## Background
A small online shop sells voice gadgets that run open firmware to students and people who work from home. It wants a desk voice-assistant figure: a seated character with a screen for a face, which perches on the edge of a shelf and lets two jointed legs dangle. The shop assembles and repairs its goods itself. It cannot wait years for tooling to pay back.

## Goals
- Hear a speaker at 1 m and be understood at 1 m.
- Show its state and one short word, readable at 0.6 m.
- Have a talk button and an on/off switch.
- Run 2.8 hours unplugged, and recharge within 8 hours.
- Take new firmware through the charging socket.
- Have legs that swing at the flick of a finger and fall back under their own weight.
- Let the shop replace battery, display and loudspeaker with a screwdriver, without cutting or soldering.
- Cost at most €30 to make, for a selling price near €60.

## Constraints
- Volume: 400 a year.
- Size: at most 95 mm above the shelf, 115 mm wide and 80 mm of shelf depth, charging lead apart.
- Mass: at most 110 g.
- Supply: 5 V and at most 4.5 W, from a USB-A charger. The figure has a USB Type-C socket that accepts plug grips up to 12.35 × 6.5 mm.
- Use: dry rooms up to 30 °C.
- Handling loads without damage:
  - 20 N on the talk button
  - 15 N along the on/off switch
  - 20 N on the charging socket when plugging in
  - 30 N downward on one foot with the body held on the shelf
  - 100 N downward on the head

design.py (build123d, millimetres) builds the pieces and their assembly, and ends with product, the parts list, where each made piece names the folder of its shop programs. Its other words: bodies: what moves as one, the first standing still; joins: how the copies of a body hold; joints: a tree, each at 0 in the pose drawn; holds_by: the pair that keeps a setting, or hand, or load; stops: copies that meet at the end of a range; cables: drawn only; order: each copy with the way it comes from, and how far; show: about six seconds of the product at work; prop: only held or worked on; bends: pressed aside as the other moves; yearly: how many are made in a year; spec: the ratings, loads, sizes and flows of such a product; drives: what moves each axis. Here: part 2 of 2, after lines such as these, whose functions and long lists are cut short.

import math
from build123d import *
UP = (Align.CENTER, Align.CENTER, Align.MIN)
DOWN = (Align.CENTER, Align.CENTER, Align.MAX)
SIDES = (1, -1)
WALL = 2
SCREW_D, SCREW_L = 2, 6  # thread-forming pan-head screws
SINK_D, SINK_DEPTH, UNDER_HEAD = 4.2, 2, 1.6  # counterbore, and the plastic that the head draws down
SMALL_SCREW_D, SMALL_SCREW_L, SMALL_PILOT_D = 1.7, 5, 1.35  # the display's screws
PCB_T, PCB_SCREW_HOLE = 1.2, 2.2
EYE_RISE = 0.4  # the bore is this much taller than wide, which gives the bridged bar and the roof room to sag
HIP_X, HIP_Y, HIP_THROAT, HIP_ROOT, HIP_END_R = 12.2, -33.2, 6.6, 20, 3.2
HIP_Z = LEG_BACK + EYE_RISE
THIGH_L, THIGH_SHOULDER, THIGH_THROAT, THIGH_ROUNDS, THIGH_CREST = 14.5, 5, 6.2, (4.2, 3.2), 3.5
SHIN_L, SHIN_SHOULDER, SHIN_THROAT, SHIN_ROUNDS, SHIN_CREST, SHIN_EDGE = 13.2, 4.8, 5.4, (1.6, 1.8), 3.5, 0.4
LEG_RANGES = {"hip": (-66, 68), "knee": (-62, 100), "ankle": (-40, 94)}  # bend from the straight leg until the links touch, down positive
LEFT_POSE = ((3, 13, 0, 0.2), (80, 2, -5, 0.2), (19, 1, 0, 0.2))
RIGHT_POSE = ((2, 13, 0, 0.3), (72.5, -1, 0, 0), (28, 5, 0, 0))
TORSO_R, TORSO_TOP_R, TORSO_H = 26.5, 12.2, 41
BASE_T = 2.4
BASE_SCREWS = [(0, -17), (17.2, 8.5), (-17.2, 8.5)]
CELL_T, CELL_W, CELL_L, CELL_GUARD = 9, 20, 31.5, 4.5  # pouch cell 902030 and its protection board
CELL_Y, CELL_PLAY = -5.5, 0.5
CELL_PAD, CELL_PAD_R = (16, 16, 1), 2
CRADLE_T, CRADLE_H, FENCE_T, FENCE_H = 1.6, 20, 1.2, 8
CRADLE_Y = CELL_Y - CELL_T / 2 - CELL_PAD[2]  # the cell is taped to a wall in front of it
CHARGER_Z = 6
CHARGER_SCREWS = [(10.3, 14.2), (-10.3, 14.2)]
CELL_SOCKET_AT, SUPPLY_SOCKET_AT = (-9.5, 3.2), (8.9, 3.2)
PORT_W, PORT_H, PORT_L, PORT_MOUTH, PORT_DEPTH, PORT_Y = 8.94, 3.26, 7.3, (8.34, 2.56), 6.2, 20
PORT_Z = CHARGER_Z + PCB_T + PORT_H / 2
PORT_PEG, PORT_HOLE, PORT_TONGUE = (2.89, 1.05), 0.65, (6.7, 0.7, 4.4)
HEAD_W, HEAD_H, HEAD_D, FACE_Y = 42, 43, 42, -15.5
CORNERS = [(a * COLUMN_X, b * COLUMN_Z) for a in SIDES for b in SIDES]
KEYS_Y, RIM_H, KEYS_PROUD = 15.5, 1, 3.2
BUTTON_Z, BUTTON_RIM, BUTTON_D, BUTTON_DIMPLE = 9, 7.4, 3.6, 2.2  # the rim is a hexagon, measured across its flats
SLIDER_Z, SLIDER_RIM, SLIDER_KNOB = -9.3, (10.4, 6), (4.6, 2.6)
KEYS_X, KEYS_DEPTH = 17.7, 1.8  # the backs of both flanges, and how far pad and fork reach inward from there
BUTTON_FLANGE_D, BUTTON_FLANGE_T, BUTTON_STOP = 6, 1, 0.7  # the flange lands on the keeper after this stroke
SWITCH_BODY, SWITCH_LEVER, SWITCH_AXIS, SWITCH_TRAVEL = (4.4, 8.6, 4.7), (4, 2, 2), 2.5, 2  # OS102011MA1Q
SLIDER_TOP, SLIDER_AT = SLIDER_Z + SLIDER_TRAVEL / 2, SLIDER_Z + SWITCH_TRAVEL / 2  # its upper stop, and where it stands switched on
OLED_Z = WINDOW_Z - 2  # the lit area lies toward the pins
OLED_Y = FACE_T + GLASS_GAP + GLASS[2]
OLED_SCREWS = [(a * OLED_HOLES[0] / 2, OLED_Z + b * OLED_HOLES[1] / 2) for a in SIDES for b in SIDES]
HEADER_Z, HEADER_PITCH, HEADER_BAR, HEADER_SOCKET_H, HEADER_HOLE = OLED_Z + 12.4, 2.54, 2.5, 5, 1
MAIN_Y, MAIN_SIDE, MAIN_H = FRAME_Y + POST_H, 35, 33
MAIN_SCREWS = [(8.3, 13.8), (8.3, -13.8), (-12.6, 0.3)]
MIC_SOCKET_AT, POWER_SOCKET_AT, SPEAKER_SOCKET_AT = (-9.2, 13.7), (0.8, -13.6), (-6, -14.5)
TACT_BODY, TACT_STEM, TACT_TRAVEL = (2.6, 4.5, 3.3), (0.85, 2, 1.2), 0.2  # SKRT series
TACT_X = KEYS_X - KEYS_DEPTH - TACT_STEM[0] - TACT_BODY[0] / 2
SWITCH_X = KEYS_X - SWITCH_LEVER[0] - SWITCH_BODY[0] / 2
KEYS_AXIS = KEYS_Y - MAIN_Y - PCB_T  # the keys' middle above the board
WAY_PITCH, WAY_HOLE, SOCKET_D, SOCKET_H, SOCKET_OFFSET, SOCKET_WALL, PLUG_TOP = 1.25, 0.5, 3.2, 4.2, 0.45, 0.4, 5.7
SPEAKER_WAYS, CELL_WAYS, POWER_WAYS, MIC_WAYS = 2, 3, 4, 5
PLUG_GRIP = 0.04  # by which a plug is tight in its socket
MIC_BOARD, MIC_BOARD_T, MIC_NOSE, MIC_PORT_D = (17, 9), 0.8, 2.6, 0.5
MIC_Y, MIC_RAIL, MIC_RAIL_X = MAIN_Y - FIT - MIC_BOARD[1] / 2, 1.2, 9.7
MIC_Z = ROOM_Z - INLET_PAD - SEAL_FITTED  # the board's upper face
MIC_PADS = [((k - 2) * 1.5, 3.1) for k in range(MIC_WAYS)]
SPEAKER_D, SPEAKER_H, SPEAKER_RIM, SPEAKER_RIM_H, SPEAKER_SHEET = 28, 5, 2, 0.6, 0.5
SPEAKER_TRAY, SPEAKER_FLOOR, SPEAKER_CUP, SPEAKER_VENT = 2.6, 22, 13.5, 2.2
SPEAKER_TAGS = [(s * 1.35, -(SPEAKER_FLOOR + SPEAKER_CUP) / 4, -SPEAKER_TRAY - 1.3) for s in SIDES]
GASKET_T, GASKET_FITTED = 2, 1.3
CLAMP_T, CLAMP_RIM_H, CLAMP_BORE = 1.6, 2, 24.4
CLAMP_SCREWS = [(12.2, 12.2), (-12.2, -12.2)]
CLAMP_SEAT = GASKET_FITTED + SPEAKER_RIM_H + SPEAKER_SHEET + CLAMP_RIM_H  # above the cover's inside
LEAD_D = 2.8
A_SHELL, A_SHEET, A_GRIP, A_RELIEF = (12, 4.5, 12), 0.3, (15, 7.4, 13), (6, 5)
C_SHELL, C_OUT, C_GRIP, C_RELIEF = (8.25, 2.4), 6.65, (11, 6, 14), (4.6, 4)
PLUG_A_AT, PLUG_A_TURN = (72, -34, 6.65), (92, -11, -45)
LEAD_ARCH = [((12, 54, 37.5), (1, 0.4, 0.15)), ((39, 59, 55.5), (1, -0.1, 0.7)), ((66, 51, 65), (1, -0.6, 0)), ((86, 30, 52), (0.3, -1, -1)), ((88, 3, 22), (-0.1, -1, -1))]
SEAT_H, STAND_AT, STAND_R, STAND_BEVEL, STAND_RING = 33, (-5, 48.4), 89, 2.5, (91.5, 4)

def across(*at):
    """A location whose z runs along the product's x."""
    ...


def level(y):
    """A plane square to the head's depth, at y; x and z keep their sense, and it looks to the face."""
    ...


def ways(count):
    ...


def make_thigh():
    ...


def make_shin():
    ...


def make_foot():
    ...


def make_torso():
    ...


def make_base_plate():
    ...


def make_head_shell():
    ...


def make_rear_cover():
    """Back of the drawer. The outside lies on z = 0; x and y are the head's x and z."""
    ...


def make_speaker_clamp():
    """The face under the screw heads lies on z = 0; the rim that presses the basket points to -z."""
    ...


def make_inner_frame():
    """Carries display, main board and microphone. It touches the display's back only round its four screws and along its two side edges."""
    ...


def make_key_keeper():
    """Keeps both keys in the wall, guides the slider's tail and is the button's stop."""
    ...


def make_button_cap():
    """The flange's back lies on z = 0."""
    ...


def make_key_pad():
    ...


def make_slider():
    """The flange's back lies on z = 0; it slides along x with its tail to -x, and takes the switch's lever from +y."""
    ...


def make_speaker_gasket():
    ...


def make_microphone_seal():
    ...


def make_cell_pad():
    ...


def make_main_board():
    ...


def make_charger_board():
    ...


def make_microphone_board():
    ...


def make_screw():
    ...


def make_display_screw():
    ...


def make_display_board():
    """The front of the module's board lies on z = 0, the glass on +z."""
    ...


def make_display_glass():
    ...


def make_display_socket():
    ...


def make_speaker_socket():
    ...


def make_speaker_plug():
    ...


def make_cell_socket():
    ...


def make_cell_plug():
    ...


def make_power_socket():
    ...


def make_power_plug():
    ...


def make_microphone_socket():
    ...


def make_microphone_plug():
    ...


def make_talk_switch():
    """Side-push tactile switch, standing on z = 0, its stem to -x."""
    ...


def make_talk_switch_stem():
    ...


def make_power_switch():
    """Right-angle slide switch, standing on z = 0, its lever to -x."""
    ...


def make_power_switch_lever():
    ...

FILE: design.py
def make_speaker():
    """The rim's front lies on z = 0, the magnet points to -z."""
    mouth, floor, rim = SPEAKER_D / 2 - SPEAKER_RIM - 0.8, SPEAKER_FLOOR / 2, -SPEAKER_RIM_H
    with BuildPart() as basket:
        with BuildSketch(Plane.XZ):
            Polygon((0, -SPEAKER_TRAY), (0, -SPEAKER_TRAY - SPEAKER_SHEET), (floor + 0.4, -SPEAKER_TRAY - SPEAKER_SHEET), (mouth + SPEAKER_SHEET, rim - SPEAKER_SHEET), (SPEAKER_D / 2, rim - SPEAKER_SHEET),
                    (SPEAKER_D / 2, 0), (SPEAKER_D / 2 - SPEAKER_RIM, 0), (SPEAKER_D / 2 - SPEAKER_RIM, rim), (mouth, rim), (floor, -SPEAKER_TRAY), align=None)
        revolve(axis=Axis.Z)
        with PolarLocations((SPEAKER_CUP + SPEAKER_FLOOR) / 4, 6):
            Hole(SPEAKER_VENT / 2)
        with Locations((0, 0, -SPEAKER_H)):
            Cylinder(SPEAKER_CUP / 2, SPEAKER_H - SPEAKER_TRAY, align=UP)
        with Locations((0, SPEAKER_TAGS[0][1], -SPEAKER_TRAY - SPEAKER_SHEET)):  # terminal strip
            Box(5, 3.6, 0.6, align=DOWN)
        with Locations(*SPEAKER_TAGS):
            Cylinder(1, 0.2, align=UP)
    return basket.part


def make_speaker_cone():
    edge, rim, dome, low = SPEAKER_D / 2 - SPEAKER_RIM, -SPEAKER_RIM_H, 4.8, 0.6 - SPEAKER_TRAY
    with BuildPart() as cone:
        with BuildSketch(Plane.XZ):
            with BuildLine():
                for up in (0, 0.25):
                    Line((edge, rim + up), (edge - 0.8, rim + up))
                    ThreePointArc((edge - 0.8, rim + up), (edge - 1.8, rim + up + 0.2), (edge - 2.8, rim + up))
                    Line((edge - 2.8, rim + up), (dome, low + up))
                    ThreePointArc((dome, low + up), (dome / 2, low + up + 0.9), (0, low + up + 1.2))
                Line((edge, rim), (edge, rim + 0.25))
                Line((0, low + 1.2), (0, low + 1.45))
            make_face()
        revolve(axis=Axis.Z)
    return cone.part


def make_cell():
    with BuildPart() as cell:
        with BuildSketch():
            RectangleRounded(CELL_W, CELL_T, 1.8)
        extrude(amount=CELL_L - CELL_GUARD)
        fillet(cell.edges().group_by(Axis.Z)[0], 0.7)
        with Locations((0, 0, CELL_L)):  # protection board, under tape
            Box(CELL_W - 1.5, 3.6, CELL_GUARD, align=DOWN)
        fillet(cell.edges().group_by(Axis.Z)[-1], 0.5)
    return cell.part


def make_usb_socket():
    """The mouth lies on z = 0, the body to +z."""
    with BuildPart() as socket:
        with BuildSketch():
            RectangleRounded(PORT_W, PORT_H, 1.3)
        extrude(amount=PORT_L)
        with BuildSketch():
            RectangleRounded(*PORT_MOUTH, 1.1)
        extrude(amount=PORT_DEPTH, mode=Mode.SUBTRACT)
        with Locations((0, 0, PORT_DEPTH)):  # tongue
            Box(*PORT_TONGUE, align=DOWN)
    return socket.part


def grip(size, relief):
    """A moulded plug grip; its front lies on z = 0 and the lead leaves to -z."""
    with BuildPart() as moulding:
        with BuildSketch():
            RectangleRounded(*size[:2], 0.42 * size[1])
        extrude(amount=-size[2])
        fillet(moulding.edges().group_by(Axis.Z)[0], 0.25 * size[1])
        fillet(moulding.edges().group_by(Axis.Z)[-1], 0.6)
        with Locations((0, 0, 1 - size[2])):
            Cylinder(relief[0] / 2, relief[1] + 1, align=DOWN)
        fillet(moulding.edges().group_by(Axis.Z)[0], 0.8)
    return moulding.part


def make_usb_c_grip():
    return grip(C_GRIP, C_RELIEF)


def make_usb_c_shell():
    with BuildPart() as shell:
        with BuildSketch():
            RectangleRounded(*C_SHELL, 1.1)
        extrude(amount=C_OUT)
        with Locations((0, 0, C_OUT)):
            Box(PORT_TONGUE[0] - PLUG_GRIP, PORT_TONGUE[1] - PLUG_GRIP, 5.5, align=DOWN, mode=Mode.SUBTRACT)
    return shell.part


def make_usb_a_grip():
    return grip(A_GRIP, A_RELIEF)


def make_usb_a_shell():
    with BuildPart() as shell:
        with BuildSketch():
            RectangleRounded(*A_SHELL[:2], 0.5)
            Rectangle(A_SHELL[0] - 2 * A_SHEET, A_SHELL[1] - 2 * A_SHEET, mode=Mode.SUBTRACT)
        extrude(amount=A_SHELL[2])
        with Locations(*[(s * 2.8, 0, A_SHELL[2] - 6.2) for s in SIDES]):  # latch windows
            Box(2.5, A_SHELL[1], 2, mode=Mode.SUBTRACT)
    return shell.part


def make_usb_a_insert():
    with BuildPart() as insert:
        Box(A_SHELL[0] - 2 * A_SHEET, A_SHELL[1] - 2 * A_SHEET, A_SHELL[2] - A_SHEET, align=UP)
        with Locations((0, 0, 3)):
            Box(*A_SHELL, align=(Align.CENTER, Align.MAX, Align.MIN), mode=Mode.SUBTRACT)
    return insert.part


def make_stand():
    with BuildPart() as stand:
        Cylinder(STAND_R, SEAT_H, align=UP)
        chamfer(stand.edges().group_by(Axis.Z)[-1], STAND_BEVEL)
        Cylinder(STAND_RING[0], STAND_RING[1], align=UP)
        Cylinder(STAND_R - STAND_BEVEL, SEAT_H - WALL, align=UP, mode=Mode.SUBTRACT)
    return stand.part


# Where things lie
FIGURE = Pos(0, 0, SEAT_H)
HEAD = FIGURE * Pos(0, FACE_Y, TORSO_H + HEAD_H / 2)
DISPLAY = HEAD * level(OLED_Y).location * Pos(0, OLED_Z)
MAIN = HEAD * Plane((0, MAIN_Y, 0), x_dir=(-1, 0, 0), z_dir=(0, 1, 0)).location
ON_MAIN = MAIN * Pos(0, 0, PCB_T)
MIC = HEAD * Pos(0, MIC_Y, MIC_Z) * Rot(0, 180, 0)
COVER = HEAD * level(HEAD_D).location
SPEAKER = COVER * Pos(0, 0, WALL + GASKET_FITTED) * Rot(0, 180, 0)
CLAMP = COVER * Pos(0, 0, WALL + CLAMP_SEAT + CLAMP_T)
ON_CHARGER = FIGURE * Pos(0, 0, CHARGER_Z + PCB_T)
CELL = FIGURE * Pos(0, CELL_Y, BASE_T)
PORT = FIGURE * Pos(0, PORT_Y, PORT_Z) * Rot(90, 0, 0)
PLUG_C = PORT * Pos(0, 0, PORT_DEPTH - C_OUT)
PLUG_A = Location(PLUG_A_AT, PLUG_A_TURN)
TALK = ON_MAIN * Pos(-TACT_X, BUTTON_Z)
POWER = ON_MAIN * Pos(-SWITCH_X, SLIDER_Z)
MIC_SOCKET, SPEAKER_SOCKET = (ON_MAIN * Pos(*at) for at in (MIC_SOCKET_AT, SPEAKER_SOCKET_AT))
POWER_SOCKET = ON_MAIN * Pos(*POWER_SOCKET_AT) * Rot(0, 0, 180)
CELL_SOCKET, SUPPLY_SOCKET = (ON_CHARGER * Pos(*at) for at in (CELL_SOCKET_AT, SUPPLY_SOCKET_AT))


def leg(side, pose):
    """The places of a leg's three bars and of its thigh, shin and foot."""
    bars, links = [], []
    place = FIGURE * Pos(side * HIP_X, HIP_Y, HIP_Z)
    for length, (bend, swing, twist, shift) in zip((0, THIGH_L, SHIN_L), pose):
        bars.append(place * Pos(0, -length, 0))
        place = bars[-1] * Pos(shift, 0, 0) * Rot(bend, 0, 0) * Rot(0, twist, swing) * Pos(0, 0, -EYE_RISE / 2)
        links.append(place)
    return bars, links


(LEFT_BARS, LEFT_LINKS), (RIGHT_BARS, RIGHT_LINKS) = leg(1, LEFT_POSE), leg(-1, RIGHT_POSE)


def wire(d, colour, *points):
    """A cable through (place, direction) pairs."""
    return {"d": d, "finish": f"{colour} plastic", "through": [["frame", list(at), list(way)] for at, way in points]}


def spot(place, *at):
    return (place * Pos(*at)).position


def turn_back(a, b):
    """Half a circle that leaves a toward the back and comes forward again at b."""
    return (a, Y), ((a + b) / 2 + Y * (b - a).length / 2, (b - a).normalized()), (b, -Y)


X, Y, Z = Vector(1, 0, 0), Vector(0, 1, 0), Vector(0, 0, 1)
WIRE_D = 0.7  # 28 AWG, 1.4 A
# Spare turns, so the charger is plugged in outside the torso and the loudspeaker with the cover lying beside the frame
POWER_LOOP = [((8.9, 3.2, 20), Z), ((7.2, 8.7, 25.5), (-0.2, 1, 0)), ((5.5, 14.2, 20), (-0.2, 0, -1)), ((3.7, 8.7, 14.5), (-0.2, -1, 0)), ((2, 3.2, 20), Z)]
POWER_NECK = [((-0.8, 2.4, 34), Z), ((-0.8, 2.4, 41), Z), ((-0.8, 4.4, 44.2), (0, 1, 0.8)), ((-0.8, 6.4, 46.6), Z)]
SPEAKER_LOOP = [((-5.5, 29.5, -7), (-1, -0.2, 0.7)), ((-9, 28.5, 0), Z), ((0, 27.5, 9), X), ((9, 26.5, 0), -Z), ((7.5, 25, -11), (-0.3, -0.4, -0.9))]

# Supply rails
#   VBUS  5 V, 0.9 A at the peak, from the USB-A plug through the lead to the charger board; +5V is VBUS behind a 1.5 A fuse. A TVS array at the socket guards the USB pair
#   VBAT  3.7 V, 500 mAh, from the protected cell, which may give 1 A at the peak; the TP4056 charges it with 145 mA and reads its thermistor (cell lead, 3 wires)
#   VSYS  4.6 V from +5V through a diode, or VBAT through a transistor (power lead, 4 wires with the USB pair): 0.18 A in the mean,
#         and 0.82 A (1.6 C) when a crest of full-scale sound, 0.45 A, meets a radio burst and the display, 0.37 A
#   VSW   VSYS behind the transistor that the slide switch opens, with 120 uF; it feeds the MAX98357A and the converter
#   +3V3  3.3 V, 1 A, from the TLV62568 step-down converter; it feeds the ESP32-S3 (0.35 A at the peak), the display (20 mA) and the microphone (0.5 mA).
#         With the cell at 3.5 V and 0.45 ohm in the line, the peak leaves 3.05 V. The board makes about 0.55 W, and in a room of 25 C its PETG posts stay under 55 C
# Loudspeaker: MAX98357A, speaker lead, 2 wires. Microphone: I2S input, microphone lead, 5 wires. Display: I2C, plugged into the main board.
# Talk key: GPIO0. There is no motor, brake, encoder, fan or stop button, and no wire runs in the legs.
cables = [
    wire(LEAD_D, "white", (spot(PLUG_C, 0, 0, -C_GRIP[2] - C_RELIEF[1]), Y), *LEAD_ARCH, (spot(PLUG_A, 0, 0, -A_GRIP[2] - A_RELIEF[1]), PLUG_A.z_axis.direction)),
    *[wire(WIRE_D, colour, (spot(CELL, x, 0, CELL_L), Z), (spot(CELL, x - 0.5, 3.5, CELL_L + 3.5), Y), (spot(CELL, x - 1.5, 7, CELL_L - 1), (-0.3, 0.1, -1)), (spot(CELL_SOCKET, x, 0, PLUG_TOP), -Z))
      for x, colour in zip(ways(CELL_WAYS), ("red", "yellow", "black"))],
    *[wire(WIRE_D, colour, (spot(SUPPLY_SOCKET, x, 0, PLUG_TOP), Z), *[(spot(FIGURE, *at) + X * x, way) for at, way in POWER_LOOP + POWER_NECK], (spot(POWER_SOCKET, x, 0, PLUG_TOP), -Y))
      for x, colour in zip(ways(POWER_WAYS), ("red", "white", "green", "black"))],
    *[wire(WIRE_D, colour, (spot(MIC, *pad, MIC_BOARD_T + WIRE_D / 2), Y), *turn_back(spot(MIC, pad[0], MAIN_Y + PCB_T + PLUG_TOP + 2 - MIC_Y, MIC_BOARD_T + 2 * WIRE_D), spot(MIC_SOCKET, x, 0, PLUG_TOP + 2)),
           (spot(MIC_SOCKET, x, 0, PLUG_TOP), -Y))
      for pad, x, colour in zip(MIC_PADS, ways(MIC_WAYS)[::-1], ("red", "yellow", "black", "green", "blue"))],
    *[wire(WIRE_D, colour, (spot(SPEAKER, *tag), -Y), *[(spot(HEAD, *at) - Y * x, way) for at, way in SPEAKER_LOOP], (spot(SPEAKER_SOCKET, x, 0, PLUG_TOP), -Y))
      for tag, x, colour in zip(SPEAKER_TAGS, ways(SPEAKER_WAYS)[::-1], ("red", "black"))],
]

if __name__ == "__main__":
    thigh, shin, foot, screw, display_screw = make_thigh(), make_shin(), make_foot(), make_screw(), make_display_screw()
    power_socket, power_plug = make_power_socket(), make_power_plug()
    assembly = Compound(children=[
        FIGURE * make_torso(),  # Torso-1
        *[links[0] * thigh for links in (LEFT_LINKS, RIGHT_LINKS)],  # Thigh
        *[links[1] * shin for links in (LEFT_LINKS, RIGHT_LINKS)],  # Shin
        *[links[2] * foot for links in (LEFT_LINKS, RIGHT_LINKS)],  # Foot
        FIGURE * make_base_plate(),  # Base plate-1
        FIGURE * Pos(0, 0, CHARGER_Z) * make_charger_board(),  # Charger board-1
        PORT * make_usb_socket(),  # USB socket-1
        CELL_SOCKET * make_cell_socket(),  # Cell socket-1
        CELL_SOCKET * make_cell_plug(),  # Cell plug-1
        *[place * power_socket for place in (SUPPLY_SOCKET, POWER_SOCKET)],  # Power socket
        *[place * power_plug for place in (SUPPLY_SOCKET, POWER_SOCKET)],  # Power plug
        CELL * make_cell(),  # Cell-1
        FIGURE * level(CRADLE_Y + CELL_PAD[2]).location * Pos(0, BASE_T + CRADLE_H - CELL_PAD[1] / 2) * make_cell_pad(),  # Cell pad-1
        HEAD * make_head_shell(),  # Head shell-1
        HEAD * across(KEYS_X, KEYS_Y, BUTTON_Z) * make_button_cap(),  # Button cap-1
        HEAD * across(KEYS_X - KEYS_DEPTH, KEYS_Y, BUTTON_Z) * make_key_pad(),  # Key pad-1
        HEAD * across(KEYS_X, KEYS_Y, SLIDER_AT) * make_slider(),  # Slider-1
        HEAD * make_key_keeper(),  # Key keeper-1
        HEAD * make_inner_frame(),  # Inner frame-1
        DISPLAY * make_display_board(),  # Display board-1
        DISPLAY * make_display_glass(),  # Display glass-1
        MAIN * make_main_board(),  # Main board-1
        MAIN * Pos(0, HEADER_Z) * Rot(180, 0, 0) * make_display_socket(),  # Display socket-1
        TALK * make_talk_switch(),  # Talk switch-1
        TALK * make_talk_switch_stem(),  # Talk switch stem-1
        POWER * make_power_switch(),  # Power switch-1
        POWER * Pos(0, SWITCH_TRAVEL / 2) * make_power_switch_lever(),  # Power switch lever-1
        MIC_SOCKET * make_microphone_socket(),  # Microphone socket-1
        MIC_SOCKET * make_microphone_plug(),  # Microphone plug-1
        SPEAKER_SOCKET * make_speaker_socket(),  # Speaker socket-1
        SPEAKER_SOCKET * make_speaker_plug(),  # Speaker plug-1
        MIC * make_microphone_board(),  # Microphone board-1
        HEAD * Pos(0, MIC_Y, MIC_Z) * make_microphone_seal(),  # Microphone seal-1
        COVER * make_rear_cover(),  # Rear cover-1
        COVER * Pos(0, 0, WALL) * make_speaker_gasket(),  # Speaker gasket-1
        SPEAKER * make_speaker(),  # Speaker-1
        SPEAKER * make_speaker_cone(),  # Speaker cone-1
        CLAMP * make_speaker_clamp(),  # Speaker clamp-1
        *[ON_CHARGER * Pos(*at) * screw for at in CHARGER_SCREWS],  # Screw
        *[FIGURE * Pos(*at, SINK_DEPTH) * Rot(180, 0, 0) * screw for at in BASE_SCREWS],  # Screw
        *[ON_MAIN * Pos(*at) * screw for at in MAIN_SCREWS],  # Screw
        *[CLAMP * Pos(*at) * screw for at in CLAMP_SCREWS],  # Screw
        *[COVER * Pos(*at, SINK_DEPTH) * Rot(180, 0, 0) * screw for at in CORNERS],  # Screw
        *[HEAD * level(OLED_Y).location * Pos(*at) * display_screw for at in OLED_SCREWS],  # Display screw
        PLUG_C * make_usb_c_grip(),  # USB-C grip-1
        PLUG_C * make_usb_c_shell(),  # USB-C shell-1
        PLUG_A * make_usb_a_grip(),  # USB-A grip-1
        PLUG_A * make_usb_a_shell(),  # USB-A shell-1
        PLUG_A * make_usb_a_insert(),  # USB-A insert-1
        Pos(*STAND_AT) * make_stand(),  # Stand-1
    ])


def made(name, material="PLA", finish="white plastic"):
    return {name: {"folder": name.lower().replace(" ", "_"), "material": material, "finish": finish}}


def bought(what, *parts):
    return {name: {"bought": what, "material": material, "finish": finish, "grams": grams} for name, material, finish, grams in parts}


def connector(name, count):
    return {**bought(f"wire-to-board socket, 1.25 mm, {count} ways, upright, 1 A", (f"{name} socket", "PA66, tinned brass", "cream plastic", 0.1)),
            **bought(f"keyed crimp plug, 1.25 mm, {count} ways, 1 A", (f"{name} plug", "PA66, tinned bronze", "white plastic", 0.1))}


def copies(name, first, last):
    return [f"{name}-{n}" for n in range(first, last + 1)]


def put(names, way=None, travel=20):
    return {"put": [names] if isinstance(names, str) else names, **({} if way is None else {"from": list(way), "travel": travel})}


def hinges(side, bars, pose):
    bodies = ["frame", *(f"{side} {part}" for part in ("thigh", "shin", "foot"))]
    raised = {"knee": {"after": {f"{side} hip": -40}}, "ankle": {"after": {f"{side} knee": -60}}}  # so the heel clears the edge
    # A hip swings down only with the figure picked up. Each joint also swings and twists some 15 degrees in its play
    return [{"name": f"{side} {name}", "type": "hinge", "on": on, "moves": moves, "at": bar.position, "axis": bar.x_axis.direction, "slack": True,
             "range": [end - bend for end in ends], "lifted": True, **raised.get(name, {})}
            for (name, ends), on, moves, bar, (bend, *_) in zip(LEG_RANGES.items(), bodies, bodies[1:], bars, pose)]


def kick(*sides):
    """A finger swings these legs up; the others fall back."""
    return {"move": {f"{side} {name}": angle * (side in sides) for side in ("left", "right") for name, angle in KICK.items()}, "seconds": 1.1}


KICK = {"hip": -22, "knee": -62, "ankle": -42}
ON, OFF = 0, SWITCH_TRAVEL  # the fork's play takes the knob on to the ends of its slot

product = {
    "name": "Desk voice-assistant figure",
    "yearly": 400,
    "pieces": {
        **made("Torso"), **made("Thigh"), **made("Shin"), **made("Foot"),
        **made("Head shell"), **made("Button cap"), **made("Slider"), **made("Key keeper"),
        **made("Base plate", "PETG"), **made("Rear cover", "PETG"), **made("Inner frame", "PETG"), **made("Speaker clamp", "PETG"),
        **made("Main board", "FR4", "green"), **made("Charger board", "FR4", "green"), **made("Microphone board", "FR4", "green"),
        **made("Speaker gasket", "foam", "black foam"), **made("Cell pad", "foam", "grey foam"), **made("Microphone seal", "foam", "black foam"), **made("Key pad", "rubber NBR", "black rubber"),
        "Screw": {"bought": f"TAPPING {SCREW_D}x{SCREW_L}"},
        "Display screw": {"bought": f"TAPPING {SMALL_SCREW_D}x{SMALL_SCREW_L}"},
        **bought("OLED display module 0.96 inch, 128 x 64, I2C, 3.3 V 20 mA, with a short header of 4 mm pins in the order GND, VCC, SCL, SDA from the front", ("Display board", "FR4", "blue", 2.2), ("Display glass", "glass", "#0a0c18 plastic", 1.6)),
        **bought("pin header, female 1x4, 2.54 mm pitch, 5 mm high", ("Display socket", "PBT, bronze", "black plastic", 0.15)),
        **bought("tactile switch SKRTLAE010, side push, with guide pegs, 4.5 x 3.4, 0.2 mm travel, 1.6 N, 12 V 50 mA", ("Talk switch", "PA9T, steel", "zinc steel", 0.1), ("Talk switch stem", "POM", "black plastic", 0.01)),
        **bought("side-lever slide switch OS102011MA1Q, SPDT, 2 mm travel, 12 V 0.1 A", ("Power switch", "zinc steel", "zinc steel", 0.4), ("Power switch lever", "POM", "black plastic", 0.05)),
        **bought("small loudspeaker 28 x 5, 8 ohm, 1 W", ("Speaker", "zinc steel", "zinc steel", 5.3), ("Speaker cone", "polyester film", "black plastic", 0.16)),
        **bought("lithium polymer pouch cell 902030, 3.7 V, 500 mAh, 2 C peak, with protection board and 10k B3950 NTC thermistor, leads", ("Cell", "foil pouch, lithium polymer", "silver foil", 10.5)),
        **bought("USB-C receptacle, 16 pins, 5 V 3 A", ("USB socket", "stainless steel 304", "nickel", 0.7)),
        **connector("Speaker", SPEAKER_WAYS), **connector("Cell", CELL_WAYS), **connector("Power", POWER_WAYS), **connector("Microphone", MIC_WAYS),
        **bought("USB plug, USB-C, moulded on the lead, 2 A", ("USB-C grip", "PVC", "white plastic", 1.6), ("USB-C shell", "stainless steel 304", "nickel", 0.4)),
        **bought("USB plug, USB-A, moulded on the lead, 2 A", ("USB-A grip", "PVC", "white plastic", 2.6), ("USB-A shell", "stainless steel 304", "nickel", 0.9), ("USB-A insert", "PBT", "white plastic", 0.4)),
        "Stand": {"bought": "foot of a camera stand, 178 x 33", "material": "ABS", "finish": "black plastic", "grams": 100, "prop": True},
    },
    "bodies": {
        "frame": ["Torso-1"],
        **{f"{side} {name.lower()}": [f"{name}-{n}"] for side, n in (("left", 1), ("right", 2)) for name in ("Thigh", "Shin", "Foot")},
        "button": ["Button cap-1", "Key pad-1"], "stem": ["Talk switch stem-1"],
        "slider": ["Slider-1", "Power switch lever-1"],
    },
    "joins": [
        ["Head shell-1", "Torso-1", "glue"], ["Rear cover-1", "Main board-1", "snap"],
        # foam and rubber are self-adhesive and peel off
        ["Key pad-1", "Button cap-1", "glue"],
        ["Cell pad-1", "Base plate-1", "glue"], ["Cell-1", "Cell pad-1", "glue"], ["Speaker gasket-1", "Rear cover-1", "glue"], ["Microphone seal-1", "Microphone board-1", "glue"],
        *[[part, "Charger board-1", "solder"] for part in ("USB socket-1", "Cell socket-1", "Power socket-1")],
        *[[part, "Main board-1", "solder"] for part in ("Display socket-1", "Talk switch-1", "Power switch-1", "Power socket-2", "Microphone socket-1", "Speaker socket-1")],
        # plugs hold by their contact springs and pull out by hand
        *[[f"{name} plug-{n}", f"{name} socket-{n}", "press"] for name, n in (("Cell", 1), ("Power", 1), ("Power", 2), ("Microphone", 1), ("Speaker", 1))],
        ["USB-C shell-1", "USB socket-1", "press"],
        ["Torso-1", "Stand-1", "rests"],
    ],
    "joints": [
        *hinges("left", LEFT_BARS, LEFT_POSE), *hinges("right", RIGHT_BARS, RIGHT_POSE),
        {"name": "talk", "type": "slide", "on": "frame", "moves": "button", "at": spot(HEAD, KEYS_X, KEYS_Y, BUTTON_Z), "axis": -X, "range": [0, BUTTON_STOP], "holds_by": ["Key pad-1", "Talk switch stem-1"]},
        {"name": "talk switch", "type": "slide", "on": "frame", "moves": "stem", "at": spot(TALK, 0, 0, KEYS_AXIS), "axis": -X, "range": [0, TACT_TRAVEL], "holds_by": ["Talk switch stem-1", "Talk switch-1"]},
        {"name": "power", "type": "slide", "on": "frame", "moves": "slider", "at": spot(HEAD, KEYS_X, KEYS_Y, SLIDER_AT), "axis": -Z, "range": [ON, OFF], "holds_by": ["Power switch lever-1", "Power switch-1"]},
    ],
    "bends": [["Key pad-1", "Talk switch stem-1"]],
    "stops": [
        {"joint": "talk", "at": BUTTON_STOP, "between": ["Button cap-1", "Key keeper-1"]},
        *[{"joint": "power", "at": end, "between": ["Slider-1", "Head shell-1"]} for end in (ON, OFF)],
    ],
    "drives": [],  # no axis has a motor: the legs dangle
    "cables": cables,
    "order": [
        # The drawer is built and wired on the bench, where every socket lies open
        {"group": "controller", "steps": [put("Main board-1"), put(["Talk switch-1", "Talk switch stem-1"], Y), put(["Power switch-1", "Power switch lever-1"], Y), put(["Power socket-2", "Microphone socket-1", "Speaker socket-1"], Y), put("Display socket-1", -Y)]},
        {"group": "back", "steps": [put("Rear cover-1"), put("Speaker gasket-1", -Y), put(["Speaker-1", "Speaker cone-1"], -Y), put("Speaker clamp-1", -Y), put(copies("Screw", 9, 10), -Y)]},
        {"group": "drawer", "steps": [
            put("Inner frame-1"), put(["Display board-1", "Display glass-1"], -Y), put(copies("Display screw", 1, 4), -Y), put("Microphone board-1", Y, 40), put("Microphone seal-1", Z),
            put("@controller", Y, 40), put(copies("Screw", 6, 8), Y), put(["Microphone plug-1", "Power plug-2", "Speaker plug-1"], Y, 30), put("@back", Y, 35)]},
        # The keeper shuts both keys in before the drawer comes; the power lead hangs from the drawer through the floor's slot
        {"group": "key", "steps": [put("Button cap-1"), put("Key pad-1", -X)]},
        {"group": "head", "steps": [
            put("Head shell-1"), *[{"put": [key], "path": [-9 * X, 35 * Y]} for key in ("@key", "Slider-1")], put("Key keeper-1", Y, 35),
            put("@drawer", Y, 45), put(copies("Screw", 11, 14), Y)]},
        {"group": "charger", "steps": [put("Charger board-1"), put(["USB socket-1", "Cell socket-1", "Power socket-1"], Z)]},
        put(["Torso-1", *copies("Thigh", 1, 2), *copies("Shin", 1, 2), *copies("Foot", 1, 2)]),  # one print, already linked
        # The lead drops through the neck of the empty torso and is plugged in below it; the cell is plugged in last
        put("@head", Z, 70),
        {"group": "base", "steps": [put("Base plate-1"), put("@charger", Z, 25), put(copies("Screw", 1, 2), Z), put("Cell pad-1", Z, 25), put("Cell-1", Z, 25), put("Power plug-1", Z), put("Cell plug-1", Z)]},
        put("@base", -Z, 40), put(copies("Screw", 3, 5), -Z),
        put(["USB-C grip-1", "USB-C shell-1"], Y), put(["USB-A grip-1", "USB-A shell-1", "USB-A insert-1"], Z),
        put("Stand-1", Y, 150),
    ],
    "show": [
        {"move": {"power": OFF}, "seconds": 0.3}, {"move": {"power": ON}, "seconds": 0.3}, {"light": True, "seconds": 0.5},
        {"move": {"talk": BUTTON_STOP, "talk switch": TACT_TRAVEL}, "seconds": 0.3}, {"move": {"talk": 0, "talk switch": 0}, "seconds": 0.2},
        kick("left"), kick("right"), kick("left", "right"), kick(),
    ],
    "spec": {
        "grams": 85,
        "volts": 5, "watts": 4.5, "run_hours": 2.8,
        "loads": [{"on": "Button cap-1", "newtons": 20, "way": -X}, {"on": "Slider-1", "newtons": 15, "way": -Z}, {"on": "USB socket-1", "newtons": 20, "way": -Y},
                  {"on": "Foot-1", "newtons": 30, "way": -Z}, {"on": "Head shell-1", "newtons": 100, "way": -Z}],
    },
}
